**Background**

A robotics laboratory works with a seven-axis arm over a test table. Some objects lie beyond the arm's reach. The laboratory needs a detachable, crawling five-finger robot hand, with its wrist dock. The hand grasps as a normal end effector, leaves the arm, crawls to a light object, brings it back and is picked up again. We build five sets a year.

**Goals**

- Hold 2 kg in a power grasp with all five fingers, on the arm.
- Grasp equally well with either face of the palm.
- Crawl while carrying up to 40 g.
- Reach at least 150 mm past the palm's edge with a straight finger.
- Close an unloaded finger joint from straight to full bend in 0.5 s.
- Attach or release in 25 s without a person's help, from up to 3 mm too high or low.
- Stay attached if power fails.
- Let the laboratory add a sixth finger without a new palm.

**Constraints**

- Arm flange: ISO 9409-1-50-7-M6, with M6 holes on a 50 mm circle, a 31.5 mm centring bore and a 6 mm dowel.
- Palm without fingers: at most 190 mm across and 50 mm thick, over everything.
- Palm centre at most 220 mm from the flange face.
- Hand and dock together: at most 1.6 kg.
- Supply: a 12 V, 30 A bench unit beside the table.
- An outside camera tracks hand and dock by square markers of at least 25 mm.
- Dry indoor use at 15 to 30 °C, in supervised sessions.
- The maker is a prototype workshop with printers, lathes, mills, a laser cutter, sheet-metal tools, rubber casting and an electronics bench. Outside firms supply castings, mouldings, gears, springs, circuit boards and finishing.

## Design

## What the brief asks of a finger and of the wrist

Five fingers share 2 kg, so each holds 0.4 kg, or 3.9 N. On the table the same fingers are legs. With one finger holding the object, four walk, and two stand while the other two swing. I budget 0.9 kg for the hand and 0.4 kg for the dock. With 40 g aboard, each standing foot then carries 0.94 × 9.81 / 2 = 4.6 N.

On the arm, hand and load weigh 28 N and act 92 mm from the coupling's face. That is 2.6 N m on the lock.

## Decisions

**1. A motor at every joint.** Tendons would keep the fingers light, but bending both ways needs a pull in each direction. Twenty motors in the palm would also fill over half its 640 cm³ before any drums. I use one bought bus servo, 20 × 34 × 26 mm and 23 g, at all twenty axes. It stalls at 0.92 N m, sustains about 0.3 N m and turns at 390°/s, so 110° takes 0.28 s.

**2. Four axes a finger, symmetric about straight.** One axis spreads and three bend, by ±100° at the knuckle and ±110° beyond. Neither face of the palm is the back. The servo sets the pitch of the links: 24.6 mm to its tail, 6.4 mm for a window, a 5 mm cross bar and 15 mm to the next axis make 51 mm. With a 30 mm knuckle and a 48 mm tip, the finger is 180 mm long.

**3. Torque, axis by axis.**

- *Knuckle, grasping:* wrapped, with the load 60 mm out, 3.9 × 0.06 = 0.23 N m. The finger's own weight brings this to about 0.3, which is the sustained limit.
- *Knuckle, straight finger:* 3.9 × 0.14 = 0.55 N m before its own weight. This is for seconds only.
- *Knuckle, walking:* the foot stands up to 64 mm out, so 4.6 × 0.064 = 0.29 N m. At the ends of a stride it is 68 mm out, which asks 0.31 N m.
- *Middle and end:* the same servo on shorter levers.
- *Spread:* little with the palm level. With the palm on edge, 3.9 × 0.09 = 0.35 N m, again for short spells.

**4. Power through a tether.** A battery would free the hand, but each extra 100 g adds 0.03 N m to a standing knuckle, which is already at its limit. Two 1.5 mm² cores bring 12 V to a hub board, which has a 15 A fuse and a 3 A fuse for each finger.

**5. Two plates with the spread servos upright between them.** Eight stations lie on a 71 mm radius. The dock takes two, five carry fingers and one stays free for the sixth. A 16 mm horn at that radius just fits a 160 mm disc. The height adds up as 1.5 mm of pad, 26 mm of servo and 4.5 mm of pivot, so the plates stand 32 mm apart.

A finger stalled at its knuckle pushes 0.92 / 0.15 = 6.1 N at the tip, or 1.1 N m at the spread axis. The horn alone would take this across its 12 mm screw circle, at 92 N. I therefore add a pivot on the servo's back that runs in the upper plate. Over 32 mm the force falls to 34 N.

**6. Forks with one driven and one running cheek.** Each bending servo turns between a horn cheek and an idler cheek. A sideways push at the spread servo's stall loads the idler with about 25 N. Over 12 × 3.5 mm that is 0.6 MPa, which acetal on printed PLA carries without a ball bearing.

**7. A V with magnets to find the place, and a bolt to hold it.** The blunt V centres the hand sideways. Ramps above and below lead it in from 4 mm off. Two pairs of pot magnets, 3 mm apart, draw it home with an estimated 30 N.

Magnets alone cannot hold the grasp. 2.6 N m over the roughly 14 mm from the bolt to the V's lower edge asks about 190 N. An M6 bolt does this. With friction of 0.2 at thread and washer, 0.42 N m / (0.28 × 6 mm) gives 250 N. The thread locks itself, so a power cut changes nothing.

**8. The lock motor beside the bolt.** In line, 160 mm to the withdrawn bolt's end, 54 mm of motor and a 12 mm adapter make 226 mm, which is over the limit. Beside it, with 12 and 25 teeth of module 1.5, the flange lies 197 mm from the palm's centre. The bolt travels 9 mm in nine turns, at 48 rpm. A 60 rpm motor would turn it at 29 rpm, and a second try after a crossed thread would then take 30 s in all. The motor therefore runs at 100 rpm, with the same size and torque. It slows the bolt to 28 rpm for the last turn, so that its momentum doesn't overtighten the thread. The pinion is toothed over 17.5 mm, so the 8.4 mm wheel stays fully in mesh as it travels.

The bolt runs in a sprung feed nut. If it meets the hand's nut out of step, the feed nut gives way by up to 1.5 mm until the threads catch.

**9. An ejector.** The feet grip with about 9 N, less than the magnets' 30 N, so the hand cannot walk off by itself. A small gearmotor turns a 4 mm crank, which swings a lever whose toe pushes the hand about 8 mm out. About 4 N of pull remains there. The crank starts on a dead centre, where its push is greatest. At mid-stroke the rated 0.12 N m still gives 0.12 × (17.1 / 4) / 0.0223 = 23 N.

**10. Leads.** Three-wire bus leads chain each finger from root to tip, outside the idler cheeks, and are tied to the two 51 mm links. The dock motors' leads run back along the arm to its cabinet. No current crosses the coupling.

## Making five sets a year

- **Printed PLA:** finger brackets, tip cores, side arms, skid and flange adapter. Fifty cradles a year do not justify a moulding tool. The finger brackets' screw holes are drilled afterwards. Steel bushes carry the flange screws' clamping force past the plastic.
- **Printed PETG:** plates, receiver, tether clamp, dock block, motor plate, sleeve and ejector lever. The two palm plates are solid and printed flat.
- **Turned:** acetal idlers, aluminium pivots and crank, stainless bolt and bushes.
- **Hobbed:** acetal wheel and brass pinion.
- **Moulded:** silicone fingertip caps, for grip on table and object.
- **Cut from sheet or film:** the dock's marker card and both markers.
- **Made outside to drawing:** hub board and feed spring.
- **Bought:** servos, gearmotors, magnets, ball units, standoffs, connectors and screws.

## Assembly and service

1. Set the inserts, then address and centre the servos.
2. Build each finger from root to tip, with the cap last.
3. Fit posts, receiver, hub board and tether to the lower plate.
4. Seat the fingers on their pads, screw the horns from below and plug in the leads.
5. Lay on the upper plate, then fit its screws and the pivots' washers and screws.
6. Build the dock: ejector and skid, bolt and wheel, motor plate with its pinion already tightened, feed nut, sleeve, arms.
7. Bolt the adapter to the arm, slide the dock on and fit four ear screws.

To change or add a finger, the upper plate must come off.

## Check against the brief

| Target | Verdict |
|---|---|
| 2 kg power grasp | To be tested. Wrapped fingers sit at their sustained limit; with the palm on edge it is for seconds only. The arm's controller therefore keeps the palm level under 2 kg; longer holds on edge would need a stronger, heavier spread servo |
| Either face | Met: equal travel both ways, ±100° at the knuckle and ±110° beyond |
| Crawl with 40 g | Missed until the feet have a new stance, and then to be tested; at the budgeted weight the knuckle needs 0.29 N m standing and 0.31 at the ends of a stride, against 0.3 sustained. A hand of 1.1 kg would ask 0.36 and 0.38, for short spells only. Two feet also let the palm tip, so the controller must swing one foot at a time, with the palm's weight within the other three. From the drawn stance one leg can't stretch far enough for that, so the feet need a new stance. The places of the four feet and the order of their steps are still to be worked out. Two of the three can still carry almost half each, so the 0.38 remains, at a slower crawl in which the knuckles cool on all four feet between steps |
| Reach 150 mm | Met: 71 + 180 − 80 = 171 mm |
| Joint closes in 0.5 s | Met: 0.28 s unloaded |
| Attach or release in 25 s | Met, even at a second try: 12 s for the bolt, under 1 s for the ejector. A crossed thread means a second try, which takes longer. The bolt must then back out about 2.5 turns, since the feed nut's give takes up the first 1.5. Out and in again adds 6 s, 19 in all |
| 3 mm too high or low | Met in shape: ramps take 4 mm; the pull-in is to be tested |
| Attached without power | To be tested: at a friction of 0.2 the thread locks itself, with a lead angle of 3.4° against 11° of friction, and the clamp's 250 N exceed the 200 N asked. The pull test must also show what remains once the PETG has crept; if that is under 200 N, the flanks and the nut's seat need metal facings |
| Sixth finger | Met: free station, socket and fuse; the controller then keeps all six fingers under 15 A together |
| ISO flange | Met: seven holes for M6 on a 50 mm circle, a 31.4 mm spigot for the 31.5 mm bore and a 6 mm dowel |
| Palm 190 × 50 mm | Met: 172 mm with the coupling, 43 mm over screw heads |
| Flange to palm 220 mm | Met: 197 mm |
| 1.6 kg | To be weighed: 1.3 kg was budgeted, but the parts add up to about 1.5 kg, of which the hand is 1.1 kg. If every print is solid, the limit may be missed, so the thick ones are printed with a sparse filling. The palm plates stay solid, and so does the plastic round every screw and insert |
| 12 V, 30 A supply | Met: 15 A fuse at the hub |
| Markers 25 mm | Met: 30 mm on the palm, 37 mm on the dock |
| Dry indoor use, 15 to 30 °C | Dry use needs no sealing. Heat is open: in a 30 °C room the servos may warm by only 20 °C, and it isn't shown that they sustain 0.3 N m within that. This must be measured before release; if they can't, the finger brackets and tip cores need a plastic that stands more heat than PLA |

Known weak spots:

- The servos have no brakes, so a power cut alone would drop the object though not the hand. A battery at the bench unit, cut by the same stop button, then keeps the fingers closed until someone takes the load. A servo takes 0.8 A for 0.92 N m, so twenty holding 0.3 N m draw 20 × 0.8 × 0.3 / 0.92 = 5.2 A, or 0.9 Ah in ten minutes. A three-cell lithium pack of 5 Ah, kept half charged, has 2.5 Ah. Its 11.4 V lie below the bench unit's 12 V, so a two-input diode module lets it in only when that unit fails. The hub also goes on commanding the grip when the radio falls silent, or the servos' watchdog would stop them. A torn tether or that button still drops the load, so the arm carries it low over the table.
- Spread fingers can hit a neighbour or a plate's rim well inside ±80°. The controller keeps them apart.
- PLA limits the servos to 50 °C.
- There is no touch sensing and no sealing.
- The lock's 250 N depends on friction and needs a pull test. A hand of 1.1 kg asks 200 N of it, not 190.

## Before the hand lifts 2 kg or walks

The one-foot gait and its stance are not in the model that follows, which still swings two feet at a time. The battery, the low carry, the level palm, the one-foot gait, the lock's pull test and the servos' heat test hold up its release, since without them the hand can drop its load, come off the arm or fall over.

design.py (build123d, millimetres) builds the pieces and their assembly, and ends with product, the parts list, where each made piece names the folder of its shop programs. Its other words: bodies: what moves as one, the first standing still; joins: how the copies of a body hold; joints: a tree, each at 0 in the pose drawn; stops: copies that meet at the end of a range; loops: pins that close a linkage; couples: gears, screws, belts and cables; cables: drawn only; order: each copy with the way it comes from, and how far; show: about six seconds of the product at work; stands: false if it is held, hung or bolted down; mounted: what a wall, door or bench holds; along: threaded on before the wire is fixed; prop: only held or worked on; hosted: borne by the machine named in part_of; part_of: the larger machine; carries: the load of its use; yearly: how many are made in a year; spec: the ratings, loads, sizes and flows of such a product; drives: what moves each axis; tools: tool points with their payload; balances: it walks, flies, swims or balances. Part 1 of 3:

FILE: design.py
"""Reversible five-finger hand that leaves its arm and crawls, with its wrist dock."""
from math import acos, asin, atan2, cos, degrees, hypot, pi, radians, sin, tan

from build123d import *


# ---- Palm. Heights count from its middle plane; the dock lies toward -x.
RIDE_HEIGHT = 129
PALM_D, PLATE_T, PLATE_GAP = 160, 3, 32
INNER, OUTER = PLATE_GAP / 2, PLATE_GAP / 2 + PLATE_T
STATION_R, STATION_COUNT, FIRST_STATION = 71, 8, -157.5
STATIONS = [FIRST_STATION + k * 360 / STATION_COUNT for k in range(STATION_COUNT)]
DOCK_STATIONS, FINGER_STATIONS = [STATIONS[0], STATIONS[-1]], STATIONS[1:-1]
POST_R, POST_AF, POST_THREAD_L = 40, 5, 7
POST_BOSS_AF = 10  # each end of a post stands in a hexagonal socket
POST_ANGLES, BOARD_ANGLES = [0, 135, 180, 315], [45, 90, 225, 270]
RIB_W, RIB_H, RIM_BREAK = 6, 3, 0.5
KEY_X, KEY_Y, KEY_D, KEY_L = -72, 17, 7, 2.5  # studs that key each plate to the receiver
LABEL_T, PALM_LABEL, PALM_LABEL_X = 0.2, 30, -59
CLEAR = {1.6: 1.8, 2: 2.2, 2.5: 2.7, 3: 3.4, 4: 4.5, 5: 5.5, 6: 6.6}  # clearance holes by thread
PITCH = {1.6: 0.35, 2: 0.4, 2.5: 0.45, 3: 0.5, 4: 0.7, 5: 0.8, 6: 1}
INSERT_L = {2.5: 4, 3: 4, 4: 6, 5: 7}
LEAD_IN, GLUE_PLAY, PRESS, PILOT_PLAY = 0.4, 0.1, 0.03, 0.1

# ---- Servo, Dynamixel XC330: x from the output axis to the tail, horn toward -y.
HEAD_X, TAIL_X, SERVO_Y, SERVO_Z = -9.5, 24.5, 11.5, 10
CASE_HOLE_X, CASE_HOLE_Z, CASE_HOLE_L = (-7.5, 22.5), 8, 6.5
HORN_D, HORN_Y, HORN_T, HORN_PCD = 16, 14.5, 4.1, 12
HORN_RECESS_D, HORN_RECESS_L = 5, 1.5  # in the horn's middle
SEAT_D, SEAT_L, SEAT_HOLE_D, SEAT_HOLE_L = 8, 2.5, 2.4, 5  # idler seat in the servo's back
PAN_D, PAN_H, CSK_D = 3.5, 1.3, 3.8  # heads of the 2 mm thread-forming screws; the servo's holes are plain, and take 3 mm of screw in the horn
PLUG_X, PLUG_W, PLUG_T, PLUG_L, PIN_PITCH = 9, 9.5, 3.8, 8, 2.5  # JST EH, three ways; the length is that of the mated pair
PLUG_Z = SERVO_Z - PLUG_T / 2 + 0.2
SOCKET_W, SOCKET_H, SOCKET_FLOOR, SOCKET_WALL, PIN_SIZE = 10, 6, 1.5, 0.5, 0.64

# ---- Finger
KNUCKLE_L, LINK_L, TIP_L = 30, 51, 48
SPREAD_RANGE, KNUCKLE_RANGE, BEND_RANGE = 80, 100, 110
LINK_Z, SLIP = 11, 0.1  # half height of a link; play at each face of a servo
BAR_NEAR, BAR_T, BAR_Y = 15, 5, 14  # cross bar: from the next axis, thickness, half length
BAR_SCREW_X, BAR_SCREW_Z, PILOT_D, PILOT_L = BAR_NEAR + BAR_T / 2, 8.25, 1.6, 7
CHEEK_T, CHEEK_R, CHEEK_BACK = 3.5, 9.5, 20.5
NECK_X, NECK_OUTER, NECK_INNER = 14, 5.5, 2.5  # the idler cheek's waist: where it ends, and its half width on each face
GUSSET_L, GUSSET_H, GUSSET_W = 4, 2.2, 17
CRADLE_X, CRADLE_Y, WINDOW_Y, SADDLE_X = 19, 15, 9.5, 25.3
YOKE_X, YOKE_TAB_Y, YOKE_Z, YOKE_SIDE_Y = 4, 11.2, 14.2, 12.5
FLAT_HEAD = 2.24  # head over thread in ISO 10642
IDLER_D, IDLER_PLAY, IDLER_L, IDLER_SINK_D, IDLER_SINK = 12, 0.08, BAR_Y + CHEEK_T - SERVO_Y, 6.5, 3
IDLER_PILOT_D, IDLER_PILOT_L = SEAT_D - 0.05, SEAT_L - 0.5
PIVOT_D, PIVOT_JOURNAL_D, PIVOT_PLAY, PIVOT_END_PLAY = 12, 5, 0.2, 0.2
PIVOT_BODY_L, PIVOT_L = INNER - SERVO_Y - PIVOT_END_PLAY, OUTER - SERVO_Y + PIVOT_END_PLAY
PIVOT_WASHER = (7, 3.2, 0.5)  # ISO 7089 M3
PAD_AF, PAD_H, SPIGOT_L = 16.4, INNER - HORN_Y, 1.1  # seat of each spread horn
TIE_X, TIE_W, TIE_T, WIRE_D = 27.8, 2.5, 0.8, 1.3
CAP_X, CAP_SIZE, CAP_TAPER, CAP_END_R, CAP_NOTCH_W = 15.5, (39, 30, 11.5), 1.2, 10.5, 27  # size: width, depth, corner radius
# Sections of the tip core: distance from the end axis, width, depth, corner radius.
CORE_ROWS = [(17.5, 29.2, 23, 3), (33.5, 29.2, 23, 3), (43, 22, 14, 3)]
BEAD_X, BEAD_H, BEAD_L = 31, 0.8, 18
CORE_HOLLOW = (19, 13, 12)

# Station, fitted upside down, and the angles of spread, knuckle, middle and end joint (down is positive).
FINGERS = [
    (STATIONS[1], False, (3, 43.9, 19, 20)),
    (STATIONS[3], False, (-20, 42.1, 24, 19)),
    (STATIONS[4], True, (-20, -83, -68.1, -18)),
    (STATIONS[5], False, (-4, 42.1, 24, 19)),
    (STATIONS[6], False, (0, 43.5, 20, 20)),
]

# ---- Hub board
BOARD_TURN, BOARD_L, BOARD_W, BOARD_T, BOARD_CORNER = 67.5, 82, 62, 1.6, (16, 11)
BOARD_BOSS_D, BOARD_BOSS_H, BOARD_INSERT_D = 7, 6, 3.5
BOARD_HOLES = [(POST_R * cos(radians(a - BOARD_TURN)), POST_R * sin(radians(a - BOARD_TURN))) for a in BOARD_ANGLES]
BUS_SOCKETS = [(-33, 0, 90), (-19, -25, 0), (0, -25, 0), (19, -25, 0), (33, 0, 90), (21, 23, 0)]  # x, y, turn; one a station
INLET_AT, INLET_PITCH, INLET_SIZE, INLET_PINS_Y = (6.5, BOARD_W / 2), 5, (10, 9, 5), -13.1  # Amass XT30, with its mouth at the board's edge
INLET_NOSE, INLET_PIN_D, INLET_HOLE_D, INLET_PLUG_L = (8.6, 6.5, 3.8), 2, 1.9, 7

# ---- Coupling: a blunt V with a pot magnet in each flank and the bolt in its middle. Ramps above and below lead the hand in from 4 mm too high or low.
FACE_X, FACE_FLAT_Y, V_ANGLE, V_Y = -92, 9, 30, 35.5
V_X = FACE_X + (V_Y - FACE_FLAT_Y) * tan(radians(V_ANGLE))
FACE_RELIEF = 0.5  # the flats stand apart, so that the bolt seats the flanks
RAMP_Z, RAMP_L, RAMP_PLAY = 12, 7, 0.2  # they slope at V_ANGLE to the x axis
MAGNET_D, MAGNET_T, MAGNET_Y, MAGNET_SINK = 20, 6, 22, 1.5  # 3 mm apart, the two pairs hold with 30 N; 8 mm further out, with 4 N
RECEIVER_BACK, RECEIVER_BAY, NOSE_R = -55, [(-62, 19), (-73, 7)], 3
NUT_AF, NUT_T, NUT_WALL = 10, 5.2, 2.5  # ISO 4032 M6
TETHER_D, TAPE_W = 2.3, 10  # thin-wall wire FLRY-B, 1.5 mm2
CLAMP_X, CLAMP_SIZE, CLAMP_SCREW_Z, CLAMP_BITE, CLAMP_FLARE = -59.5, (7, 21, 4), 7, 0.2, 1

# ---- Dock
DOCK_Y, DOCK_Z, NOSE_Y, BLOCK_R = 43, 17, 37, 1.2
SHOULDER_X, SPLIT_X, BACK_X = -97, -125, -133
WALL_X, WHEEL_SLOT_Y, PINION_BAY_X = -103, 20.5, -106
BACK_SCREWS = [(-24.5, 12.5), (-24.5, -12.5)]
SLEEVE_AF, FEED_NUT_X = 19, -144
FEED_FLOAT, FEED_BOSS_D, SLEEVE_FOOT, SLEEVE_SCREW_Z, SLEEVE_FLOOR = 1.5, 12.6, (8, 32, 3), 12.5, 3
FLANGE_X, ADAPTER_T, ADAPTER_D, EAR_Z = -197, 12, 66, 18
FLANGE_PCD, FLANGE_SPIGOT_D, FLANGE_SPIGOT_L, FLANGE_DOWEL_D = 50, 31.5, 4, 6  # ISO 9409-1-50-7-M6
FLANGE_SINK_D, FLANGE_SINK_L, FLANGE_DOWEL_ANGLE, FLANGE_DOWEL_DEPTH, SLEEVE_SEAT_L = 11, 6, 0, 7, 2
ADAPTER_FRONT = FLANGE_X + ADAPTER_T
FLANGE_SCREW_ANGLES = (90, 270)
BUSH_D, BUSH_RIM_D, BUSH_RIM_T, BUSH_L = 9.5, 12.7, 1.5, ADAPTER_T - FLANGE_SINK_L  # under the flange screws' heads
ARM_T, ARM_RIM, ARM_POCKET_L, ARM_NOSE_Z, ARM_SINK = 6.5, 7.5, 3, 2.5, 2
ARM_SCREWS = [(-101.5, -13), (-101.5, -2), (-129, -13), (-129, 4)]  # x, z; the motor takes the place of the last on its side
EAR_SCREWS = [(FLANGE_X + ADAPTER_T / 2, z) for z in (-13, 13)]
ARM_TIES_X, LEAD_D, LEAD_PLUG_SIZE = (-150, -144), 1.6, (6, 4.5, 14)
CARD_AT, CARD_SIZE, CARD_T, DOCK_LABEL = (-118, 33), 44, 1, 37
MODULE, WHEEL_TEETH, PINION_TEETH, SHIFT, BACKLASH, PRESSURE_ANGLE = 1.5, 25, 12, 0.3, 0.12, 20
MOTOR_Y = MODULE * (WHEEL_TEETH + PINION_TEETH) / 2
MOTOR_X, MOTOR_D, GEARBOX_L, CAN_D, CAN_L, MOTOR_SCREW_Z = -128, 25, 23, 24.4, 31, 8.5
SHAFT_D, SHAFT_L, SHAFT_FLAT, BOSS_D, BOSS_L = 4, 12, 1.5, 7, 2.5
BOLT_D, BOLT_BORE, BOLT_TIP_X, BOLT_END_X, BOLT_TRAVEL = 6, 6.2, -84, -151, 9
FRONT_THREAD_L, REAR_THREAD_L, RELIEF_D, RELIEF_L = 7.5, 17, 4.6, 2
WASHER_D, WASHER_SEAT_L = 12, 1
WASHER_T, COLLAR_D, COLLAR_L, KNURL_D, WHEEL_BORE = 1.6, 11.112, 2.4, 8.1, 8
WHEEL_X = WALL_X - WASHER_T - COLLAR_L
WHEEL_W = WHEEL_X - SPLIT_X - BOLT_TRAVEL - WASHER_T + WASHER_SEAT_L
PINION_X = MOTOR_X + BOSS_L + 1
PINION_W = WHEEL_X - PINION_X
PINION_D, PINION_GAP_ANGLE = MODULE * (PINION_TEETH + 2 + 2 * SHIFT), 180 / PINION_TEETH
SET_SCREW_Z, SET_SCREW_L, SET_SINK_D, SET_SINK_L = 4.5, 5, 3.2, 3.5  # the pinion's thread begins below the teeth's roots
SPRING_D, SPRING_WIRE, SPRING_FREE, SPRING_COILS = 8.4, 0.7, 50, 13
SLEEVE_END_X = ADAPTER_FRONT - SLEEVE_SEAT_L
SPRING_L = FEED_NUT_X - NUT_T - SLEEVE_END_X - SLEEVE_FLOOR
# Skid
SKID_X, SKID_Y, SKID_TOP, SKID_T, SKID_SLOPE_X = (-125, -94), 39, -21, 6, -104
LUG_X, LUG_Y, LUG_W, LUG_T = -84, 33, 10, 3
SKID_FOOT_Y, SKID_FOOT_W = 23, 4
CASTER_X, CASTER_PITCH, CASTER_COUNT, CASTER_D, CASTER_L = -116, 15, 5, 8, 4.5
# Ejector: the upright motor turns a crank
EJECT_AT, LEVER_AT = (-116, -33.5), (-99, -21)
N20_SIZE, N20_GEARBOX_L, N20_SINK, N20_WEB, N20_SCREW_X = (12, 10, 26), 9, 3, 2.2, 4.5
N20_SHAFT_D, N20_SHAFT_L, N20_FLAT = 3, 10, 1
CRANK_R, CRANK_BORE, CRANK_PLAY, CRANK_JOURNAL_L, CRANK_SHANK_D, CRANK_L = 4, 12.5, 0.15, 9, 10, 27
CRANK_SOCKET_L, CRANK_SET_Z, CRANK_PIN_D, CRANK_PIN_L, CRANK_PIN_SEAT = 7, 24, 3, 8, 4.5
LEVER_PLAY, LEVER_HUB_D, LEVER_ARM_W, LEVER_PIN_D, LEVER_PIN_L, LEVER_PIN_SEAT = 0.2, 12, 9, 4, 12, 2.5
LEVER_T = -DOCK_Z - SKID_TOP - 2 * LEVER_PLAY
TOE_SIZE, TOE_Y, TOE_TOP, TOE_PLAY = (6, 8), 1, -8, 0.5  # it stands up from the lever, flush in the dock's face
TOE_X = FACE_X - FACE_RELIEF - TOE_SIZE[0] / 2
# At both ends of the stroke the crank stands square to the lever's slot, and its pin meets the slot's end.
LEVER_REACH = hypot(EJECT_AT[0] - LEVER_AT[0], EJECT_AT[1] - LEVER_AT[1])
LEVER_SWING = 2 * degrees(asin(CRANK_R / LEVER_REACH))
SLOT_ANGLE = degrees(atan2(EJECT_AT[1] - LEVER_AT[1], EJECT_AT[0] - LEVER_AT[0])) + LEVER_SWING / 2
SLOT_END = LEVER_REACH * cos(radians(LEVER_SWING / 2))
CRANK_ANGLE, CRANK_SWING = SLOT_ANGLE + 90, 180 - LEVER_SWING

# ---- The load on the palm
SLAB_SIZE, SLAB_AT, SLAB_TURN = (60, 30, 15), (25, 27), 50
CUBE_SIZE, CUBE_AT, CUBE_TURN = 30, (24, 28), 40

UP = (Align.CENTER, Align.CENTER, Align.MIN)
DOWN = (Align.CENTER, Align.CENTER, Align.MAX)
SIDES = (1, -1)


def facing(origin, z_dir):
    """A place whose z looks along z_dir."""
    return Location(Plane(origin, x_dir=(0, 1, 0) if abs(z_dir[0]) == 1 else (0, 0, 1) if z_dir[0] else (1, 0, 0), z_dir=z_dir))


def polar(radius, angle, z=0):
    return radius * cos(radians(angle)), radius * sin(radians(angle)), z


def across_x(x):
    return Plane.YZ.offset(x)


def across_y(y):
    return Plane.XZ.offset(-y)


def both_sides(half):
    """An outline that is symmetric about its first axis, from one half."""
    return half + [(x, -y) for x, y in reversed(half)]


def bore(d, depth):
    """Cutter for a flat-bottomed hole below its place."""
    return Solid.make_cylinder(d / 2, depth, Plane.XY.offset(-depth))


def led_bore(d, depth, lead=LEAD_IN):
    """The same with a chamfer at its mouth."""
    return bore(d, depth) + Solid.make_cone(d / 2, d / 2 + lead, lead, Plane.XY.offset(-lead))


def insert_bore(thread):
    """Hole for a heat-set insert, with room for the screw's tip."""
    return led_bore(thread + 1, INSERT_L[thread] + 1.5, 0.3)


def countersunk(d, head_d, depth):
    return led_bore(d, depth, (head_d - d) / 2)


def cut(tool, *places):
    """Takes the cutter out of the part that is being built, at each place."""
    add([place * tool for place in places], mode=Mode.SUBTRACT)


def sections(rows):
    """Rounded rectangles at their heights, to loft through."""
    faces = []
    for z, width, depth, radius in rows:
        with BuildSketch(Plane.XY.offset(z)) as section:
            RectangleRounded(width, depth, radius)
        faces.append(section.sketch.face())
    return faces


def gear_outline(teeth, shift):
    """Involute teeth with rounded roots; the first stands on the x axis."""
    pitch_r, angle = MODULE * teeth / 2, radians(PRESSURE_ANGLE)
    base_r, tip_r, root_r = pitch_r * cos(angle), pitch_r + MODULE * (1 + shift), pitch_r - MODULE * (1.25 - shift)
    half = (pi / 2 + 2 * shift * tan(angle) - BACKLASH / MODULE) / teeth + tan(angle) - angle
    foot_r = root_r + 0.4 * MODULE
    radii = [foot_r + (tip_r - foot_r) * k / 5 for k in range(6)]
    turns = [degrees(half - tan(a) + a) for a in (acos(min(base_r / r, 1)) for r in radii)]
    radii, turns = [root_r + 0.12 * MODULE, *radii], [turns[0] + degrees(0.13 * MODULE / root_r), *turns]
    with BuildSketch() as outline:
        with BuildLine():
            for k in range(teeth):
                at, step = k * 360 / teeth, 360 / teeth
                for side in SIDES:
                    Spline([polar(r, at + side * t) for r, t in zip(radii, turns)])
                ThreePointArc(polar(tip_r, at - turns[-1]), polar(tip_r, at), polar(tip_r, at + turns[-1]))
                ThreePointArc(polar(radii[0], at + turns[0]), polar(root_r, at + step / 2), polar(radii[0], at + step - turns[0]))
        make_face()
    return outline.sketch


HORN_HOLES = [polar(HORN_PCD / 2, a)[:2] for a in (0, 90, 180, 270)]
CASE_HOLES = [facing((x, side * SERVO_Y, z * CASE_HOLE_Z), (0, side, 0)) for x in CASE_HOLE_X for side in SIDES for z in SIDES]
SERVO_PLUGS = {side: Pos(PLUG_X, SERVO_Y - PLUG_L, side * PLUG_Z) * Rot(-90, 0, 0) * Rot(0, 0, 90 - 90 * side) for side in SIDES}
CHEEK_SCREWS = [Pos(-BAR_SCREW_X, side * BAR_SCREW_Z, 0) * Rot(180, 0, 0) for side in SIDES]
CRADLE_SCREWS = [facing((CASE_HOLE_X[1], y * CRADLE_Y, z * CASE_HOLE_Z), (0, y, 0)) for y in SIDES for z in SIDES]
YOKE_SCREWS = [facing((-CASE_HOLE_X[0], y * CASE_HOLE_Z, z * YOKE_Z), (0, 0, z)) for z in SIDES for y in SIDES]
CORE_SCREWS = [facing((y * CORE_ROWS[0][1] / 2, z * CASE_HOLE_Z, CASE_HOLE_X[1]), (y, 0, 0)) for y in SIDES for z in SIDES]
RECEIVER_SCREWS = [*(facing(polar(STATION_R - HORN_PCD / 2, a, -INNER), (0, 0, -1)) for a in DOCK_STATIONS), Pos(polar(STATION_R, DOCK_STATIONS[1], INNER))]
KEYS = [(KEY_X, side * KEY_Y) for side in SIDES]
KEY_HOLES = [facing((*at, side * INNER), (0, 0, side)) for at in KEYS for side in SIDES]
CLAMP_PILOTS = [facing((CLAMP_X, V_Y, side * CLAMP_SCREW_Z), (0, 1, 0)) for side in SIDES]
CLAMP_SCREWS = [Pos(0, side * CLAMP_SCREW_Z, CLAMP_SIZE[2]) for side in SIDES]
FRONT_BEARING, REAR_BEARING = facing((WALL_X, 0, 0), (-1, 0, 0)), facing((SPLIT_X, 0, 0), (1, 0, 0))
SET_SCREW_AT = Rot(0, 0, -PINION_GAP_ANGLE) * facing((PINION_D / 2, 0, SET_SCREW_Z), (1, 0, 0))
BACK_INSERTS = [facing((SPLIT_X, y, z), (-1, 0, 0)) for y, z in BACK_SCREWS]
EAR_INSERTS = [facing((x, side * DOCK_Y, z), (0, side, 0)) for side in SIDES for x, z in EAR_SCREWS]
MOTOR_SCREWS = [facing((SPLIT_X, MOTOR_Y, side * MOTOR_SCREW_Z), (1, 0, 0)) for side in SIDES]
SLEEVE_SCREWS = [facing((BACK_X - SLEEVE_FOOT[2], 0, side * SLEEVE_SCREW_Z), (-1, 0, 0)) for side in SIDES]
SLEEVE_PILOTS = [place * Pos(0, 0, -SLEEVE_FOOT[2]) for place in SLEEVE_SCREWS]
N20_FACE_Z = DOCK_Z - N20_SINK
N20_SCREWS = [facing((EJECT_AT[0] + side * N20_SCREW_X, EJECT_AT[1], N20_FACE_Z - N20_WEB), (0, 0, -1)) for side in SIDES]
CRANK_SEAT, LEVER_SEAT = (facing((*at, -DOCK_Z), (0, 0, -1)) for at in (EJECT_AT, LEVER_AT))
CRANK_DEPTH, LEVER_PIN_DEPTH = DOCK_Z + N20_FACE_Z - N20_WEB, LEVER_PIN_L - LEVER_PIN_SEAT + DOCK_Z + SKID_TOP + 0.5
CRANK_PIN_AT = facing(polar(CRANK_R, CRANK_ANGLE), (0, 0, -1))
CRANK_SET_AT = facing((-CRANK_SHANK_D / 2, 0, CRANK_SET_Z), (-1, 0, 0))
SKID_INSERTS = [facing((LUG_X, side * LUG_Y, -DOCK_Z), (0, 0, -1)) for side in SIDES]
CASTERS = [facing((CASTER_X, (k - (CASTER_COUNT - 1) / 2) * CASTER_PITCH, SKID_TOP - SKID_T), (0, 0, -1)) for k in range(CASTER_COUNT)]
FLANGE_HOLES = {a: facing((ADAPTER_FRONT, *polar(FLANGE_PCD / 2, a)[:2]), (1, 0, 0)) for a in range(0, 360, 45) if a != FLANGE_DOWEL_ANGLE}
FLANGE_SEATS = [FLANGE_HOLES[a] for a in FLANGE_SCREW_ANGLES]
FLANGE_DOWEL = facing((FLANGE_X, *polar(FLANGE_PCD / 2, FLANGE_DOWEL_ANGLE)[:2]), (-1, 0, 0))


def bar_pilots(length):
    return [facing((length - BAR_SCREW_X, y * BAR_Y, z * BAR_SCREW_Z), (0, y, 0)) for y in SIDES for z in SIDES]


def arm_screws(side):
    return ARM_SCREWS if side < 0 else ARM_SCREWS[:-1]


def arm_inserts(in_block):
    return [facing((x, side * DOCK_Y, z), (0, side, 0)) for side in SIDES for x, z in arm_screws(side) if (x > SPLIT_X) == in_block]


def magnet_places(way):
    """Middle of each flank of the V, looking out of the dock (1) or out of the hand (-1)."""
    x = FACE_X + (MAGNET_Y - FACE_FLAT_Y) * tan(radians(V_ANGLE))
    return [facing((x, side * MAGNET_Y, 0), polar(way, -side * V_ANGLE)) for side in SIDES]


def magnet_pockets(way):
    cut(led_bore(MAGNET_D + 0.3, MAGNET_T + MAGNET_SINK), *magnet_places(way))
    cut(insert_bore(4), *(place * Pos(0, 0, -MAGNET_T - MAGNET_SINK) for place in magnet_places(way)))


# ---------------------------------------------------------------- palm
def around(radius, angles):
    return [polar(radius, a)[:2] for a in angles]


def horn_holes(stations):
    return [tuple((Rot(0, 0, a) * Pos(STATION_R + x, y)).position)[:2] for a in stations for x, y in HORN_HOLES]


def plate_blank():
    """Disc with the keys for the receiver; z = 0 is its outer face."""
    with BuildPart() as blank:
        Cylinder(PALM_D / 2, PLATE_T, align=UP)
        chamfer(blank.edges().group_by(Axis.Z)[0], RIM_BREAK)
        with Locations([(*at, PLATE_T) for at in KEYS]):
            Cylinder(KEY_D / 2, KEY_L, align=UP)
        chamfer(blank.edges().group_by(Axis.Z)[-1], LEAD_IN)
    return blank.part


def post_sockets(angles):
    """Bosses whose hexagonal sockets locate the posts and keep them from turning."""
    with BuildPart(mode=Mode.PRIVATE) as boss:
        with BuildSketch():
            RegularPolygon(POST_BOSS_AF / 2, 6, major_radius=False)
        extrude(amount=-RIB_H)
    with BuildPart(mode=Mode.PRIVATE) as socket:
        with BuildSketch():
            RegularPolygon((POST_AF + PILOT_PLAY) / 2, 6, major_radius=False)
        extrude(amount=-RIB_H)
        with BuildSketch():
            RegularPolygon((POST_AF + PILOT_PLAY) / 2 + LEAD_IN, 6, major_radius=False)
        extrude(amount=-LEAD_IN, taper=45)
    spots = [Rot(0, 0, angle) * Pos(POST_R, 0, PLATE_T + RIB_H) for angle in angles]
    add([spot * boss.part for spot in spots])
    cut(socket.part + bore(CLEAR[2.5], PLATE_T + RIB_H), *spots)


UPPER_SCREW_HOLES = around(STATION_R, DOCK_STATIONS[:1])  # the upper plate is built upside down
PIVOT_HOLES = around(STATION_R, FINGER_STATIONS)
LOWER_SCREW_HOLES = around(STATION_R - HORN_PCD / 2, DOCK_STATIONS)
SPARE_HOLES = [at for at in horn_holes(DOCK_STATIONS) if hypot(*at) > STATION_R]


def make_upper_plate():
    with BuildPart() as plate:
        add(plate_blank())
        post_sockets([-a for a in POST_ANGLES])
        cut(bore(CLEAR[2.5], PLATE_T), *(Pos(*at, PLATE_T) for at in UPPER_SCREW_HOLES))
        cut(led_bore(PIVOT_JOURNAL_D + PIVOT_PLAY, PLATE_T), *(Pos(*at, PLATE_T) for at in PIVOT_HOLES))
    return plate.part


def make_lower_plate():
    """Carries the spread horns on pads with a spigot; ribs lead their load to the posts."""
    rib_start, rib_end = POST_R * cos(pi / STATION_COUNT), STATION_R - PAD_AF / 2 - 0.5
    with BuildPart() as plate:
        add(plate_blank())
        with BuildSketch(Plane.XY.offset(PLATE_T)):
            RegularPolygon(rib_start + RIB_W / 2, STATION_COUNT, major_radius=False)
            RegularPolygon(rib_start - RIB_W / 2, STATION_COUNT, major_radius=False, mode=Mode.SUBTRACT)
        extrude(amount=RIB_H)
        for angle in FINGER_STATIONS:
            with BuildSketch(Plane((0, 0, PLATE_T), x_dir=polar(1, angle), z_dir=polar(1, angle - 90))):
                Polygon((rib_start, 0), (STATION_R, 0), (STATION_R, PAD_H), (rib_end, PAD_H), (rib_end - RIB_H + PAD_H, RIB_H), (rib_start, RIB_H), align=None)
            extrude(amount=RIB_W / 2, both=True)
        with BuildSketch(Plane.XY.offset(PLATE_T)):
            with Locations(PIVOT_HOLES):
                RegularPolygon(PAD_AF / 2, STATION_COUNT, major_radius=False)
        extrude(amount=PAD_H)
        with Locations([(*at, PLATE_T) for at in PIVOT_HOLES]):
            Cylinder((HORN_RECESS_D - PILOT_PLAY) / 2, PAD_H + SPIGOT_L, align=UP)
        chamfer(plate.edges().filter_by(GeomType.CIRCLE).filter_by(lambda edge: edge.radius < HORN_RECESS_D / 2).group_by(Axis.Z)[-1], 0.3)
        post_sockets(POST_ANGLES)
        with Locations([(*at, PLATE_T) for at in around(POST_R, BOARD_ANGLES)]):
            Cylinder(BOARD_BOSS_D / 2, BOARD_BOSS_H, align=UP)
        for spots, d in ((around(POST_R, BOARD_ANGLES), BOARD_INSERT_D), (horn_holes(FINGER_STATIONS) + SPARE_HOLES, CLEAR[2]), (LOWER_SCREW_HOLES, CLEAR[2.5])):
            with Locations(spots):
                Hole(d / 2)
    return plate.part


def make_root_pivot():
    """Screwed to the back of a spread servo. Its greased journal runs in the upper plate, which its shoulder and the screw's washer hold between them."""
    with BuildPart() as pivot:
        Cylinder(IDLER_PILOT_D / 2, IDLER_PILOT_L, align=DOWN)
        Cylinder(PIVOT_D / 2, PIVOT_BODY_L, align=UP)
        Cylinder(PIVOT_JOURNAL_D / 2, PIVOT_L, align=UP)
        chamfer(pivot.edges().group_by(Axis.Z)[0] + pivot.edges().group_by(Axis.Z)[-1], 0.3)
        Hole(PIVOT_WASHER[1] / 2)
    return pivot.part


def ramps(play, length):
    """Fills what lies above and below the hand's wedge-shaped nose."""
    slope = tan(radians(V_ANGLE))
    with BuildPart() as wedges:
        with BuildSketch(Plane.XZ):
            for side in SIDES:
                corners = [(FACE_X - 1, RAMP_Z + play - slope), (FACE_X + length, RAMP_Z + play + length * slope), (FACE_X + length, 2 * INNER), (FACE_X - 1, 2 * INNER)]
                Polygon([(x, side * z) for x, z in corners][::side], align=None)
        extrude(amount=V_Y, both=True)
    return wedges.part


def make_receiver():
    """The hand's half of the coupling."""
    with BuildPart() as receiver:
        with BuildSketch() as outline:
            Polygon(both_sides([(FACE_X, FACE_FLAT_Y), (V_X, V_Y), (RECEIVER_BACK, V_Y), (RECEIVER_BACK, RECEIVER_BAY[0][1]), *RECEIVER_BAY])[::-1], align=None)
            fillet(outline.vertices().filter_by_position(Axis.X, FACE_X - 1, V_X + 1), NOSE_R)
            fillet(outline.vertices().group_by(Axis.X)[-1], CLAMP_FLARE)
        extrude(amount=INNER, both=True)
        with BuildSketch(Plane.XY.offset(INNER)):
            add(outline.sketch)
            Circle(PALM_D / 2 + 0.3, mode=Mode.SUBTRACT)
        extrude(amount=PLATE_T)
        add(ramps(0, 2 * RAMP_L), mode=Mode.SUBTRACT)
        magnet_pockets(-1)
        with BuildSketch(across_x(FACE_X + NUT_WALL)):
            RegularPolygon(NUT_AF / 2 + 1.5 * GLUE_PLAY, 6, major_radius=False, rotation=30)
        extrude(amount=NUT_T + 1, mode=Mode.SUBTRACT)
        with BuildSketch(across_x(FACE_X + NUT_WALL + NUT_T + 1)):
            RegularPolygon(NUT_AF / 2 + LEAD_IN, 6, major_radius=False, rotation=30)
        extrude(amount=RECEIVER_BACK - FACE_X, mode=Mode.SUBTRACT)
        cut(led_bore(CLEAR[6], NUT_WALL, 0.8), facing((FACE_X, 0, 0), (-1, 0, 0)))
        cut(insert_bore(2.5), *RECEIVER_SCREWS)
        cut(led_bore(KEY_D + PILOT_PLAY, KEY_L + 0.5), *KEY_HOLES)
        cut(bore(PILOT_D, PILOT_L), *CLAMP_PILOTS)
    return receiver.part


def make_tether_clamp():
    """Its groove pinches the two cores lightly, and is rounded at both mouths."""
    groove = (CLAMP_SIZE[0], 2 * TETHER_D + 0.4, TETHER_D - CLAMP_BITE)
    with BuildPart() as clamp:
        with BuildSketch():
            RectangleRounded(CLAMP_SIZE[0], CLAMP_SIZE[1], 1.5)
        extrude(amount=CLAMP_SIZE[2])
        Box(*groove, align=UP, mode=Mode.SUBTRACT)
        mouths = [edge for edge in clamp.edges() if abs(edge.center().X) > groove[0] / 2 - 0.1 and abs(edge.center().Y) < groove[1] / 2 + 0.1 and edge.center().Z < groove[2] + 0.1]
        fillet(mouths, CLAMP_FLARE)
        cut(countersunk(CLEAR[2], CSK_D, CLAMP_SIZE[2]), *CLAMP_SCREWS)
    return clamp.part


BOARD_OUTLINE = both_sides([(BOARD_L / 2, BOARD_W / 2 - BOARD_CORNER[1]), (BOARD_L / 2 - BOARD_CORNER[0], BOARD_W / 2), (BOARD_CORNER[0] - BOARD_L / 2, BOARD_W / 2), (-BOARD_L / 2, BOARD_W / 2 - BOARD_CORNER[1])])


def make_hub_board():
    with BuildPart() as board:
        with BuildSketch():
            Polygon(BOARD_OUTLINE, align=None)
            with Locations(BOARD_HOLES):
                Circle(CLEAR[2.5] / 2, mode=Mode.SUBTRACT)
            with Locations([(INLET_AT[0] + side * INLET_PITCH / 2, INLET_AT[1] + INLET_PINS_Y) for side in SIDES]):
                Circle(INLET_HOLE_D / 2, mode=Mode.SUBTRACT)
        extrude(amount=BOARD_T)
    return board.part


def square(size, thickness):
    with BuildPart() as sheet:
        Box(size, size, thickness, align=UP)
    return sheet.part


def make_palm_marker():
    return square(PALM_LABEL, LABEL_T)


# ---------------------------------------------------------------- finger
def make_yoke():
    """Grips the head of the spread servo and carries the knuckle's cheeks."""
    bar_x, front_x = -HEAD_X + SLIP, KNUCKLE_L - BAR_NEAR
    with BuildPart() as yoke:
        with BuildSketch(across_x(bar_x)):
            Polygon(both_sides([(BAR_Y, LINK_Z), (YOKE_TAB_Y, YOKE_Z), (-YOKE_TAB_Y, YOKE_Z), (-BAR_Y, LINK_Z)]), align=None)
        extrude(amount=front_x - bar_x)
        with BuildSketch(across_x(YOKE_X)):
            Polygon(both_sides([(YOKE_SIDE_Y, SERVO_Y + 1), (YOKE_TAB_Y, YOKE_Z), (-YOKE_TAB_Y, YOKE_Z), (-YOKE_SIDE_Y, SERVO_Y + 1)]), align=None)
            Rectangle(2 * (SERVO_Z + SLIP), 2 * (SERVO_Y + SLIP), mode=Mode.SUBTRACT)
        extrude(amount=bar_x - YOKE_X)
        chamfer(yoke.faces().sort_by(Axis.X)[0].inner_wires()[0].edges(), LEAD_IN)
        Cylinder(HORN_D / 2 + 0.3, 2 * YOKE_Z, mode=Mode.SUBTRACT)
        cut(countersunk(CLEAR[2], CSK_D, YOKE_Z - SERVO_Y), *YOKE_SCREWS)
        cut(bore(PILOT_D, PILOT_L), *bar_pilots(KNUCKLE_L))
    return yoke.part


def make_cradle():
    """Grips a servo's tail and carries the next joint's cheeks."""
    step_x, jaw_y, seat_x = LINK_L - CHEEK_BACK - 2 * SLIP, SERVO_Y + SLIP, TAIL_X + SLIP
    side = [(CRADLE_X, jaw_y + LEAD_IN), (CRADLE_X + LEAD_IN, jaw_y), (seat_x, jaw_y), (seat_x, WINDOW_Y), (LINK_L - BAR_NEAR - BAR_T, WINDOW_Y)]
    back = [(LINK_L - BAR_NEAR, BAR_Y), (step_x, BAR_Y), (step_x, CRADLE_Y), (CRADLE_X + 1, CRADLE_Y), (CRADLE_X, CRADLE_Y - 1)]
    with BuildPart() as cradle:
        with BuildSketch():
            Polygon(side + [(x, -y) for x, y in reversed(back + side)] + back, align=None)
            with Locations((SADDLE_X, CRADLE_Y)):  # saddle for the leads
                Rectangle(step_x - SADDLE_X, BAR_Y + CHEEK_T - CRADLE_Y, align=Align.MIN)
        extrude(amount=LINK_Z, both=True)
        cut(bore(CLEAR[2], CRADLE_Y - SERVO_Y), *CRADLE_SCREWS)
        cut(bore(PILOT_D, PILOT_L), *bar_pilots(LINK_L))
    return cradle.part


def make_horn_cheek():
    """Round-ended plate about a joint's axis; z = 0 is its outer face."""
    with BuildPart() as cheek:
        with BuildSketch() as outline:
            with BuildLine():
                Polyline((0, CHEEK_R), (-BAR_NEAR, LINK_Z), (-CHEEK_BACK, LINK_Z), (-CHEEK_BACK, -LINK_Z), (-BAR_NEAR, -LINK_Z), (0, -CHEEK_R))
                ThreePointArc((0, -CHEEK_R), (CHEEK_R, 0), (0, CHEEK_R))
            make_face()
            fillet(outline.vertices().group_by(Axis.X)[0], 2)
        extrude(amount=CHEEK_T)
        chamfer(cheek.edges().group_by(Axis.Z)[0], 0.3)
        cut(countersunk(CLEAR[2], CSK_D, CHEEK_T), *CHEEK_SCREWS)
        with BuildSketch(Plane.XZ):  # gusset that butts against the cross bar
            Polygon((SLIP - BAR_NEAR, CHEEK_T), (GUSSET_L - BAR_NEAR, CHEEK_T), (1 - BAR_NEAR, CHEEK_T + GUSSET_H), (SLIP - BAR_NEAR, CHEEK_T + GUSSET_H), align=None)
        extrude(amount=GUSSET_W / 2, both=True)
        cut(led_bore(HORN_D + 0.3, HORN_Y - BAR_Y, 0.3), Pos(0, 0, CHEEK_T))
        with Locations(HORN_HOLES):
            Cylinder(CLEAR[2] / 2, CHEEK_T, align=UP, mode=Mode.SUBTRACT)
    return cheek.part


def make_idler_cheek():
    """Eye on a bevelled waist, which passes the bus leads at full bend either way; z = 0 is its outer face."""
    with BuildPart() as cheek:
        with BuildSketch() as outline:
            with Locations((-NECK_X, 0)):
                RectangleRounded(CHEEK_BACK - NECK_X, 2 * LINK_Z, 2, align=(Align.MAX, Align.CENTER))
                Rectangle(NECK_X, 2 * NECK_OUTER, align=(Align.MIN, Align.CENTER))
            Circle(CHEEK_R)
            fillet(outline.vertices().filter_by_position(Axis.Y, -NECK_OUTER - 0.1, NECK_OUTER + 0.1).filter_by_position(Axis.X, -NECK_X - 0.1, 0), 1)
        extrude(amount=CHEEK_T)
        chamfer(cheek.edges().group_by(Axis.Z)[0], 0.3)
        with BuildPart(mode=Mode.SUBTRACT):
            with BuildSketch(across_x(-NECK_X)):
                for side in SIDES:
                    Polygon([(side * y, z) for y, z in ((NECK_INNER, CHEEK_T), (NECK_OUTER, CHEEK_T + NECK_INNER - NECK_OUTER), (LINK_Z, CHEEK_T + NECK_INNER - NECK_OUTER), (LINK_Z, CHEEK_T))][::side], align=None)
            extrude(amount=NECK_X - CHEEK_R / 2)
            Cylinder(CHEEK_R, CHEEK_T, align=UP, mode=Mode.SUBTRACT)
        cut(countersunk(CLEAR[2], CSK_D, CHEEK_T), *CHEEK_SCREWS)
        cut(led_bore(IDLER_D, CHEEK_T), Pos(0, 0, CHEEK_T))
    return cheek.part


def make_idler():
    """Screwed to a servo's back; the idler cheek runs on it."""
    with BuildPart() as idler:
        Cylinder((IDLER_D - IDLER_PLAY) / 2, IDLER_L, align=UP)
        Cylinder(IDLER_PILOT_D / 2, IDLER_PILOT_L, align=DOWN)
        chamfer(idler.edges().group_by(Axis.Z)[0] + idler.edges().group_by(Axis.Z)[-1], LEAD_IN)
        with Locations((0, 0, IDLER_L)):
            CounterBoreHole(CLEAR[3] / 2, IDLER_SINK_D / 2, IDLER_SINK)
    return idler.part


def tip_blank(start):
    """The core's outside from start on, with a groove across each broad face for the cap's beads."""
    with BuildPart() as blank:
        loft(sections([(start, *CORE_ROWS[0][1:]), *CORE_ROWS[1:]]), ruled=True)
        with BuildSketch(Plane.YZ):
            for y in (side * CORE_ROWS[0][2] / 2 for side in SIDES):
                with Locations((y, BEAD_X)):
                    Polygon(both_sides([(BEAD_H, 0.8), (0, 0.8 + BEAD_H), (-BEAD_H, 0.8)]), align=None)
        extrude(amount=BEAD_L / 2, both=True, mode=Mode.SUBTRACT)
    return blank.part


def make_tip_core():
    """Socket over the last servo's tail, along z."""
    seat_z = TAIL_X + SLIP
    with BuildPart() as core:
        add(tip_blank(CORE_ROWS[0][0]))
        with BuildSketch(Plane.XY.offset(seat_z)):
            Rectangle(2 * (SERVO_Y + SLIP), 2 * (SERVO_Z + SLIP))
        extrude(amount=CORE_ROWS[0][0] - seat_z, mode=Mode.SUBTRACT)
        chamfer(core.faces().sort_by(Axis.Z)[0].inner_wires()[0].edges(), 0.3)
        with BuildSketch(Plane.XY.offset(seat_z)):
            RectangleRounded(*CORE_HOLLOW[:2], 3)
        extrude(amount=CORE_HOLLOW[2], mode=Mode.SUBTRACT)
        cut(countersunk(CLEAR[2], CSK_D, CORE_ROWS[0][1] / 2 - SERVO_Y), *CORE_SCREWS)
    return core.part


def cap_skin():
    with BuildPart() as skin:
        with BuildSketch(Plane.XY.offset(CAP_X)):
            RectangleRounded(*CAP_SIZE)
        extrude(amount=TIP_L - CAP_X, taper=CAP_TAPER)
        fillet(skin.edges().group_by(Axis.Z)[-1], CAP_END_R)
    return skin.part


def cap_room():
    """The core's shape, and the notches that clear the cross bar at full bend."""
    with BuildPart() as room:
        add(tip_blank(CAP_X))
        with Locations((0, 0, CAP_X)):
            Box(CAP_NOTCH_W, CAP_SIZE[1] + 2, CORE_ROWS[0][0] - CAP_X, align=UP)
    return room.part


def make_tip_cap():
    with BuildPart() as cap:
        add(cap_skin())
        add(cap_room(), mode=Mode.SUBTRACT)
    return cap.part


# ---------------------------------------------------------------- dock
def make_dock_block():
    with BuildPart() as block:
        with BuildSketch() as outline:
            root = (FACE_X - FACE_RELIEF, FACE_FLAT_Y - FACE_RELIEF / tan(radians(V_ANGLE)))
            Polygon(both_sides([root, (V_X, V_Y), (V_X, NOSE_Y), (SHOULDER_X, NOSE_Y), (SHOULDER_X, DOCK_Y), (SPLIT_X, DOCK_Y)]), align=None)
            fillet([v for v in outline.vertices() if v.X > SPLIT_X + 1 and abs(v.Y) > NOSE_Y - 0.1], BLOCK_R)
            with Locations((WALL_X, 0)):
                Rectangle(WALL_X - SPLIT_X, 2 * WHEEL_SLOT_Y, align=(Align.MAX, Align.CENTER), mode=Mode.SUBTRACT)
        extrude(amount=DOCK_Z, both=True)
        add(ramps(RAMP_PLAY, RAMP_L) & Solid.make_box(-2 * FACE_X, 2 * V_Y, 2 * DOCK_Z, Plane((2 * FACE_X, -V_Y, -DOCK_Z))))
        bay_r = MODULE * (PINION_TEETH / 2 + 2)
        with BuildSketch(across_x(SPLIT_X)):  # pinion bay, open to the top
            with Locations((MOTOR_Y, DOCK_Z - bay_r)):
                RectangleRounded(2 * bay_r, 2 * DOCK_Z, bay_r - 3)
            with Locations((WHEEL_SLOT_Y, DOCK_Z - bay_r)):
                Rectangle(2 * (MOTOR_Y - WHEEL_SLOT_Y), 2 * DOCK_Z)
            with Locations((MOTOR_Y, DOCK_Z)):
                Rectangle(2 * bay_r, 2 * DOCK_Z)
        extrude(amount=PINION_BAY_X - SPLIT_X, mode=Mode.SUBTRACT)
        cut(led_bore(BOLT_BORE, FACE_X - WALL_X), FRONT_BEARING)
        magnet_pockets(1)
        with Locations((*EJECT_AT, N20_FACE_Z)):
            Box(N20_SIZE[0] + 0.4, N20_SIZE[1] + 0.4, N20_SINK, align=UP, mode=Mode.SUBTRACT)
        cut(led_bore(CRANK_BORE, CRANK_DEPTH), CRANK_SEAT)
        cut(bore(4.6, N20_WEB), Pos(*EJECT_AT, N20_FACE_Z))
        cut(bore(CLEAR[1.6], N20_WEB), *(place * Rot(180, 0, 0) * Pos(0, 0, N20_WEB) for place in N20_SCREWS))
        cut(bore(CLEAR[3], EJECT_AT[0] - SPLIT_X), facing((SPLIT_X, EJECT_AT[1], CRANK_SET_Z - DOCK_Z), (-1, 0, 0)))  # way to the crank's set screw
        cut(led_bore(LEVER_PIN_D + PILOT_PLAY, LEVER_PIN_DEPTH, 0.3), LEVER_SEAT)
        with BuildSketch(Plane.XY.offset(-DOCK_Z)):  # the toe's way, which curves toward the lever's pin
            back, front, half = TOE_X - TOE_SIZE[0] / 2 - TOE_PLAY, FACE_X + RAMP_L + 1, TOE_SIZE[1] / 2 + TOE_PLAY
            Polygon((back, TOE_Y + half), (back, TOE_Y - half), (front, TOE_Y - half - (front - back) * tan(radians(LEVER_SWING * 0.7))), (front, TOE_Y + half), align=None)
        extrude(amount=DOCK_Z + TOE_TOP + TOE_PLAY, mode=Mode.SUBTRACT)
        cut(insert_bore(2.5), *SKID_INSERTS)
        cut(insert_bore(3), *arm_inserts(True), *BACK_INSERTS)
    return block.part


def make_motor_plate():
    """Back of the gear case: carries the lock motor, the bolt's rear bearing and the feed nut's seat."""
    with BuildPart() as plate:
        with BuildSketch(across_x(BACK_X)):
            Rectangle(2 * DOCK_Y, 2 * DOCK_Z)
        extrude(amount=SPLIT_X - BACK_X)
        with BuildSketch(across_x(BACK_X)):
            Circle(FEED_BOSS_D / 2)
        extrude(amount=FEED_NUT_X - BACK_X)
        chamfer(plate.edges().group_by(Axis.X)[0], LEAD_IN)
        cut(bore(BOLT_BORE, SPLIT_X - FEED_NUT_X) + led_bore(WASHER_D + 2 * GLUE_PLAY, WASHER_SEAT_L, 0.3), REAR_BEARING)
        motor_side = facing((BACK_X, MOTOR_Y, 0), (-1, 0, 0))
        cut(led_bore(MOTOR_D + 0.4, MOTOR_X - BACK_X), motor_side)
        cut(bore(BOSS_D + 0.2, SPLIT_X - BACK_X), motor_side)
        cut(countersunk(CLEAR[3], FLAT_HEAD * 3, SPLIT_X - MOTOR_X), *MOTOR_SCREWS)
        cut(bore(CLEAR[3], SPLIT_X - BACK_X), *(place * Pos(0, 0, SPLIT_X - BACK_X) for place in BACK_INSERTS))
        cut(bore(PILOT_D, SPLIT_X - BACK_X), *SLEEVE_PILOTS)
        cut(insert_bore(3), *arm_inserts(False))
    return plate.part

def make_tail_sleeve():
    """Houses the feed nut and its spring. The nut can give way by a pitch and a half, and then meets the pocket's floor."""
    with BuildPart() as sleeve:
        with BuildSketch(across_x(SLEEVE_END_X)):
            RegularPolygon(SLEEVE_AF / 2, 8, major_radius=False, rotation=22.5)
        extrude(amount=BACK_X - SLEEVE_END_X)
        chamfer(sleeve.edges().group_by(Axis.X)[0], LEAD_IN)
        with BuildSketch(across_x(BACK_X)):
            RectangleRounded(*SLEEVE_FOOT[:2], 2)
        extrude(amount=-SLEEVE_FOOT[2])
        mouth = facing((BACK_X, 0, 0), (1, 0, 0))
        cut(led_bore(FEED_BOSS_D + 0.3, BACK_X - FEED_NUT_X) + bore(SPRING_D + 0.5, BACK_X - SLEEVE_END_X - SLEEVE_FLOOR), mouth)
        with BuildSketch(across_x(FEED_NUT_X)):
            RegularPolygon(NUT_AF / 2 + 0.2, 6, major_radius=False)
        extrude(amount=-NUT_T - FEED_FLOAT, mode=Mode.SUBTRACT)
        cut(countersunk(CLEAR[2], CSK_D, SLEEVE_FOOT[2]), *SLEEVE_SCREWS)
    return sleeve.part


def make_adapter():
    """Sits on the arm's flange, ISO 9409-1-50-7-M6."""
    with BuildPart() as adapter:
        with BuildSketch(across_x(FLANGE_X)):
            Circle(ADAPTER_D / 2)
            Rectangle(2 * DOCK_Y, 2 * EAR_Z)
        extrude(amount=ADAPTER_T)
        chamfer([edge for edge in adapter.edges().group_by(Axis.X)[-1] if abs(edge.center().Y) > DOCK_Y - 1], LEAD_IN)
        with BuildSketch(across_x(FLANGE_X)):
            Circle((FLANGE_SPIGOT_D - 0.1) / 2)
        extrude(amount=-FLANGE_SPIGOT_L)
        chamfer(adapter.edges().group_by(Axis.X)[0], 0.8)
        with BuildSketch(across_x(ADAPTER_FRONT)):
            RegularPolygon(SLEEVE_AF / 2 + 0.2, 8, major_radius=False, rotation=22.5)
        extrude(amount=-SLEEVE_SEAT_L, mode=Mode.SUBTRACT)
        cut(bore(CLEAR[6], ADAPTER_T), *FLANGE_HOLES.values())
        cut(bore(FLANGE_SINK_D, FLANGE_SINK_L), *FLANGE_HOLES.values())
        cut(bore(BUSH_RIM_D + 0.4, FLANGE_SINK_L + BUSH_RIM_T) + bore(BUSH_D + GLUE_PLAY, ADAPTER_T), *FLANGE_SEATS)
        cut(led_bore(FLANGE_DOWEL_D + GLUE_PLAY, FLANGE_DOWEL_DEPTH), FLANGE_DOWEL)
        cut(insert_bore(5), *EAR_INSERTS)
    return adapter.part


def make_flange_bush():
    """Takes a flange screw's clamping force past the plastic; its rim holds the adapter down."""
    with BuildPart() as bush:
        Cylinder(BUSH_D / 2, BUSH_L, align=DOWN)
        chamfer(bush.edges().group_by(Axis.Z)[0], 0.3)
        Cylinder(BUSH_RIM_D / 2, BUSH_RIM_T, align=DOWN)
        Hole(CLEAR[6] / 2)
    return bush.part


def side_arm(side):
    """Tapered plate with a sunk panel, between the adapter's ear and the dock block."""
    face = across_y(side * (DOCK_Y + ARM_T))
    with BuildPart() as arm:
        with BuildSketch(face) as outline:
            Polygon((FLANGE_X, -EAR_Z), (SHOULDER_X, -EAR_Z), (SHOULDER_X, ARM_NOSE_Z), (ADAPTER_FRONT, EAR_Z), (FLANGE_X, EAR_Z), align=None)
        extrude(amount=side * ARM_T)
        panel_x, panel_end = ADAPTER_FRONT, ARM_SCREWS[-1][0] - ARM_RIM
        panel_top = EAR_Z - ARM_RIM + (ARM_NOSE_Z - EAR_Z) * (panel_end - panel_x) / (SHOULDER_X - panel_x)
        with BuildSketch(face) as panel:
            Polygon((panel_x, ARM_RIM - EAR_Z), (panel_end, ARM_RIM - EAR_Z), (panel_end, panel_top), (panel_x, EAR_Z - ARM_RIM), align=None)
            fillet(panel.vertices(), 2)
        extrude(amount=side * ARM_POCKET_L, mode=Mode.SUBTRACT)
        outside = [[facing((x, side * (DOCK_Y + ARM_T), z), (0, side, 0)) for x, z in row] for row in (arm_screws(side), EAR_SCREWS)]
        cut(bore(CLEAR[3], ARM_T) + bore(6, ARM_SINK), *outside[0])
        cut(bore(CLEAR[5], ARM_T), *outside[1])
    return arm.part


def make_near_arm():
    return side_arm(-1)


def make_far_arm():
    return side_arm(1)


def threaded_end(end, way, length):
    """Radius and height of a chamfered thread, its relief and the start of the journal behind it."""
    r, relief = BOLT_D / 2, RELIEF_D / 2
    return [(relief, end), (r, end + way * (r - relief)), (r, end + way * length), (relief, end + way * length), (relief, end + way * (length + RELIEF_L)), (r, end + way * (length + RELIEF_L))]


BOLT_TIP, BOLT_END = BOLT_TIP_X - WHEEL_X, BOLT_END_X - WHEEL_X
BOLT_FRONT = threaded_end(BOLT_TIP, -1, FRONT_THREAD_L) + [(BOLT_D / 2, COLLAR_L), (COLLAR_D / 2, COLLAR_L)]
BOLT_REAR = threaded_end(BOLT_END, 1, REAR_THREAD_L) + [(BOLT_D / 2, -WHEEL_W), (KNURL_D / 2 - LEAD_IN, -WHEEL_W), (KNURL_D / 2, LEAD_IN - WHEEL_W), (KNURL_D / 2, 0), (COLLAR_D / 2, 0)]


def make_lock_bolt():
    """Along z, tip up; z = 0 is the shoulder that the wheel sits against."""
    with BuildPart() as bolt:
        with BuildSketch(Plane.XZ):
            with BuildLine():
                Polyline((0, BOLT_END), *BOLT_REAR, *reversed(BOLT_FRONT), (0, BOLT_TIP), close=True)
            make_face()
        revolve(axis=Axis.Z)
    return bolt.part


def make_lock_wheel():
    with BuildPart() as wheel:
        extrude(gear_outline(WHEEL_TEETH, -SHIFT), amount=WHEEL_W)
        cut(led_bore(WHEEL_BORE, WHEEL_W), Pos(0, 0, WHEEL_W))
    return wheel.part


def make_pinion():
    """Toothed over the wheel's whole travel; a set screw, sunk below the root of a tooth gap, bears on the shaft's flat."""
    with BuildPart() as pinion:
        extrude(gear_outline(PINION_TEETH, SHIFT), amount=PINION_W)
        cut(led_bore(SHAFT_D, PINION_W, 0.3), facing((0, 0, 0), (0, 0, -1)))
        cut(bore(3, PINION_D / 2) + bore(SET_SINK_D, SET_SINK_L), SET_SCREW_AT)
    return pinion.part


def make_skid():
    """Covers the wheel and the ejector. Its balls rest the dock on a table's edge, with the arm's thicker wrist beyond the edge."""
    sole, gap = SKID_TOP - SKID_T, -DOCK_Z - SKID_TOP
    with BuildPart() as skid:
        with BuildSketch(Plane.XZ):
            Polygon((SKID_X[0], sole), (SKID_SLOPE_X, sole), (SKID_X[1], SKID_TOP - LUG_T), (SKID_X[1], SKID_TOP), (SKID_X[0], SKID_TOP), align=None)
        extrude(amount=SKID_Y, both=True)
        with BuildSketch(Plane.XY.offset(SKID_TOP)):
            with Locations([((SKID_X[1] + LUG_X) / 2, side * LUG_Y) for side in SIDES]):
                SlotCenterToCenter(LUG_X - SKID_X[1], LUG_W)
            with Locations([(SKID_X[1], side * LUG_Y) for side in SIDES]):
                Rectangle(LUG_W, LUG_W)
        extrude(amount=-LUG_T)
        with Locations([(LUG_X, side * LUG_Y, SKID_TOP) for side in SIDES]):
            Cylinder(LUG_W / 2 - 1, gap, align=UP)
        with Locations([(SKID_X[0] + SKID_FOOT_W / 2, side * SKID_FOOT_Y, SKID_TOP) for side in SIDES]):
            Box(SKID_FOOT_W, SKID_FOOT_W, gap, align=UP)
        cut(bore(CLEAR[2.5], gap + LUG_T), *(place * Pos(0, 0, gap + LUG_T) for place in SKID_INSERTS))
        cut(led_bore(LEVER_PIN_D + PILOT_PLAY, LEVER_PIN_SEAT, 0.3), Pos(*LEVER_AT, SKID_TOP))
        cut(led_bore(CASTER_D + 2 * GLUE_PLAY, CASTER_L + 3 * GLUE_PLAY, 0.3), *CASTERS)
    return skid.part


def make_crank():
    """Its greased journal runs in the dock block, so the motor's shaft carries torque only."""
    with BuildPart() as crank:
        Cylinder((CRANK_BORE - CRANK_PLAY) / 2, CRANK_JOURNAL_L, align=UP)
        Cylinder(CRANK_SHANK_D / 2, CRANK_L, align=UP)
        chamfer(crank.edges().group_by(Axis.Z)[-1], LEAD_IN)
        cut(led_bore(N20_SHAFT_D, CRANK_SOCKET_L, 0.3), Pos(0, 0, CRANK_L))
        cut(bore(3, CRANK_SHANK_D / 2), CRANK_SET_AT)
        cut(bore(CRANK_PIN_D - PRESS, CRANK_PIN_SEAT), CRANK_PIN_AT)
    return crank.part


def make_ejector_lever():
    """About its pin, as it lies at rest. The toe pushes the hand 8 mm out of the V, beyond the magnets' hold."""
    toe_x, toe_y, slot_w = TOE_X - LEVER_AT[0], TOE_Y - LEVER_AT[1], CRANK_PIN_D + LEVER_PLAY
    with BuildPart() as lever:
        with BuildSketch():
            Circle(LEVER_HUB_D / 2)
            Polygon((-LEVER_HUB_D / 2, 0), (LEVER_HUB_D / 2, 0), (toe_x + TOE_SIZE[0] / 2, toe_y), (toe_x - TOE_SIZE[0] / 2, toe_y), align=None)
            with Locations(polar(SLOT_END / 2, SLOT_ANGLE)):
                SlotCenterToCenter(SLOT_END, LEVER_ARM_W, rotation=SLOT_ANGLE)
            slot = (LEVER_REACH - CRANK_R - LEVER_PLAY, SLOT_END - LEVER_PLAY / 2)
            with Locations(polar(sum(slot) / 2, SLOT_ANGLE)):
                SlotCenterToCenter(slot[1] - slot[0], slot_w, rotation=SLOT_ANGLE, mode=Mode.SUBTRACT)
        extrude(amount=LEVER_T)
        with BuildSketch():
            with Locations((toe_x, toe_y)):
                RectangleRounded(*TOE_SIZE, 2)
        extrude(amount=TOE_TOP - SKID_TOP - LEVER_PLAY)
        chamfer(lever.edges().group_by(Axis.Z)[-1], LEAD_IN)
        cut(led_bore(LEVER_PIN_D + PILOT_PLAY, LEVER_T, 0.3), Pos(0, 0, LEVER_T))
    return lever.part


def make_feed_spring():
    return ring(SPRING_D, SPRING_D - 2 * SPRING_WIRE, SPRING_L)


def make_marker_card():
    return square(CARD_SIZE, CARD_T)


def make_dock_marker():
    return square(DOCK_LABEL, LABEL_T)


# ---------------------------------------------------------------- bought parts
def ring(outer, inner, length, align=UP):
    with BuildPart() as part:
        Cylinder(outer / 2, length, align=align)
        Hole(inner / 2)
    return part.part
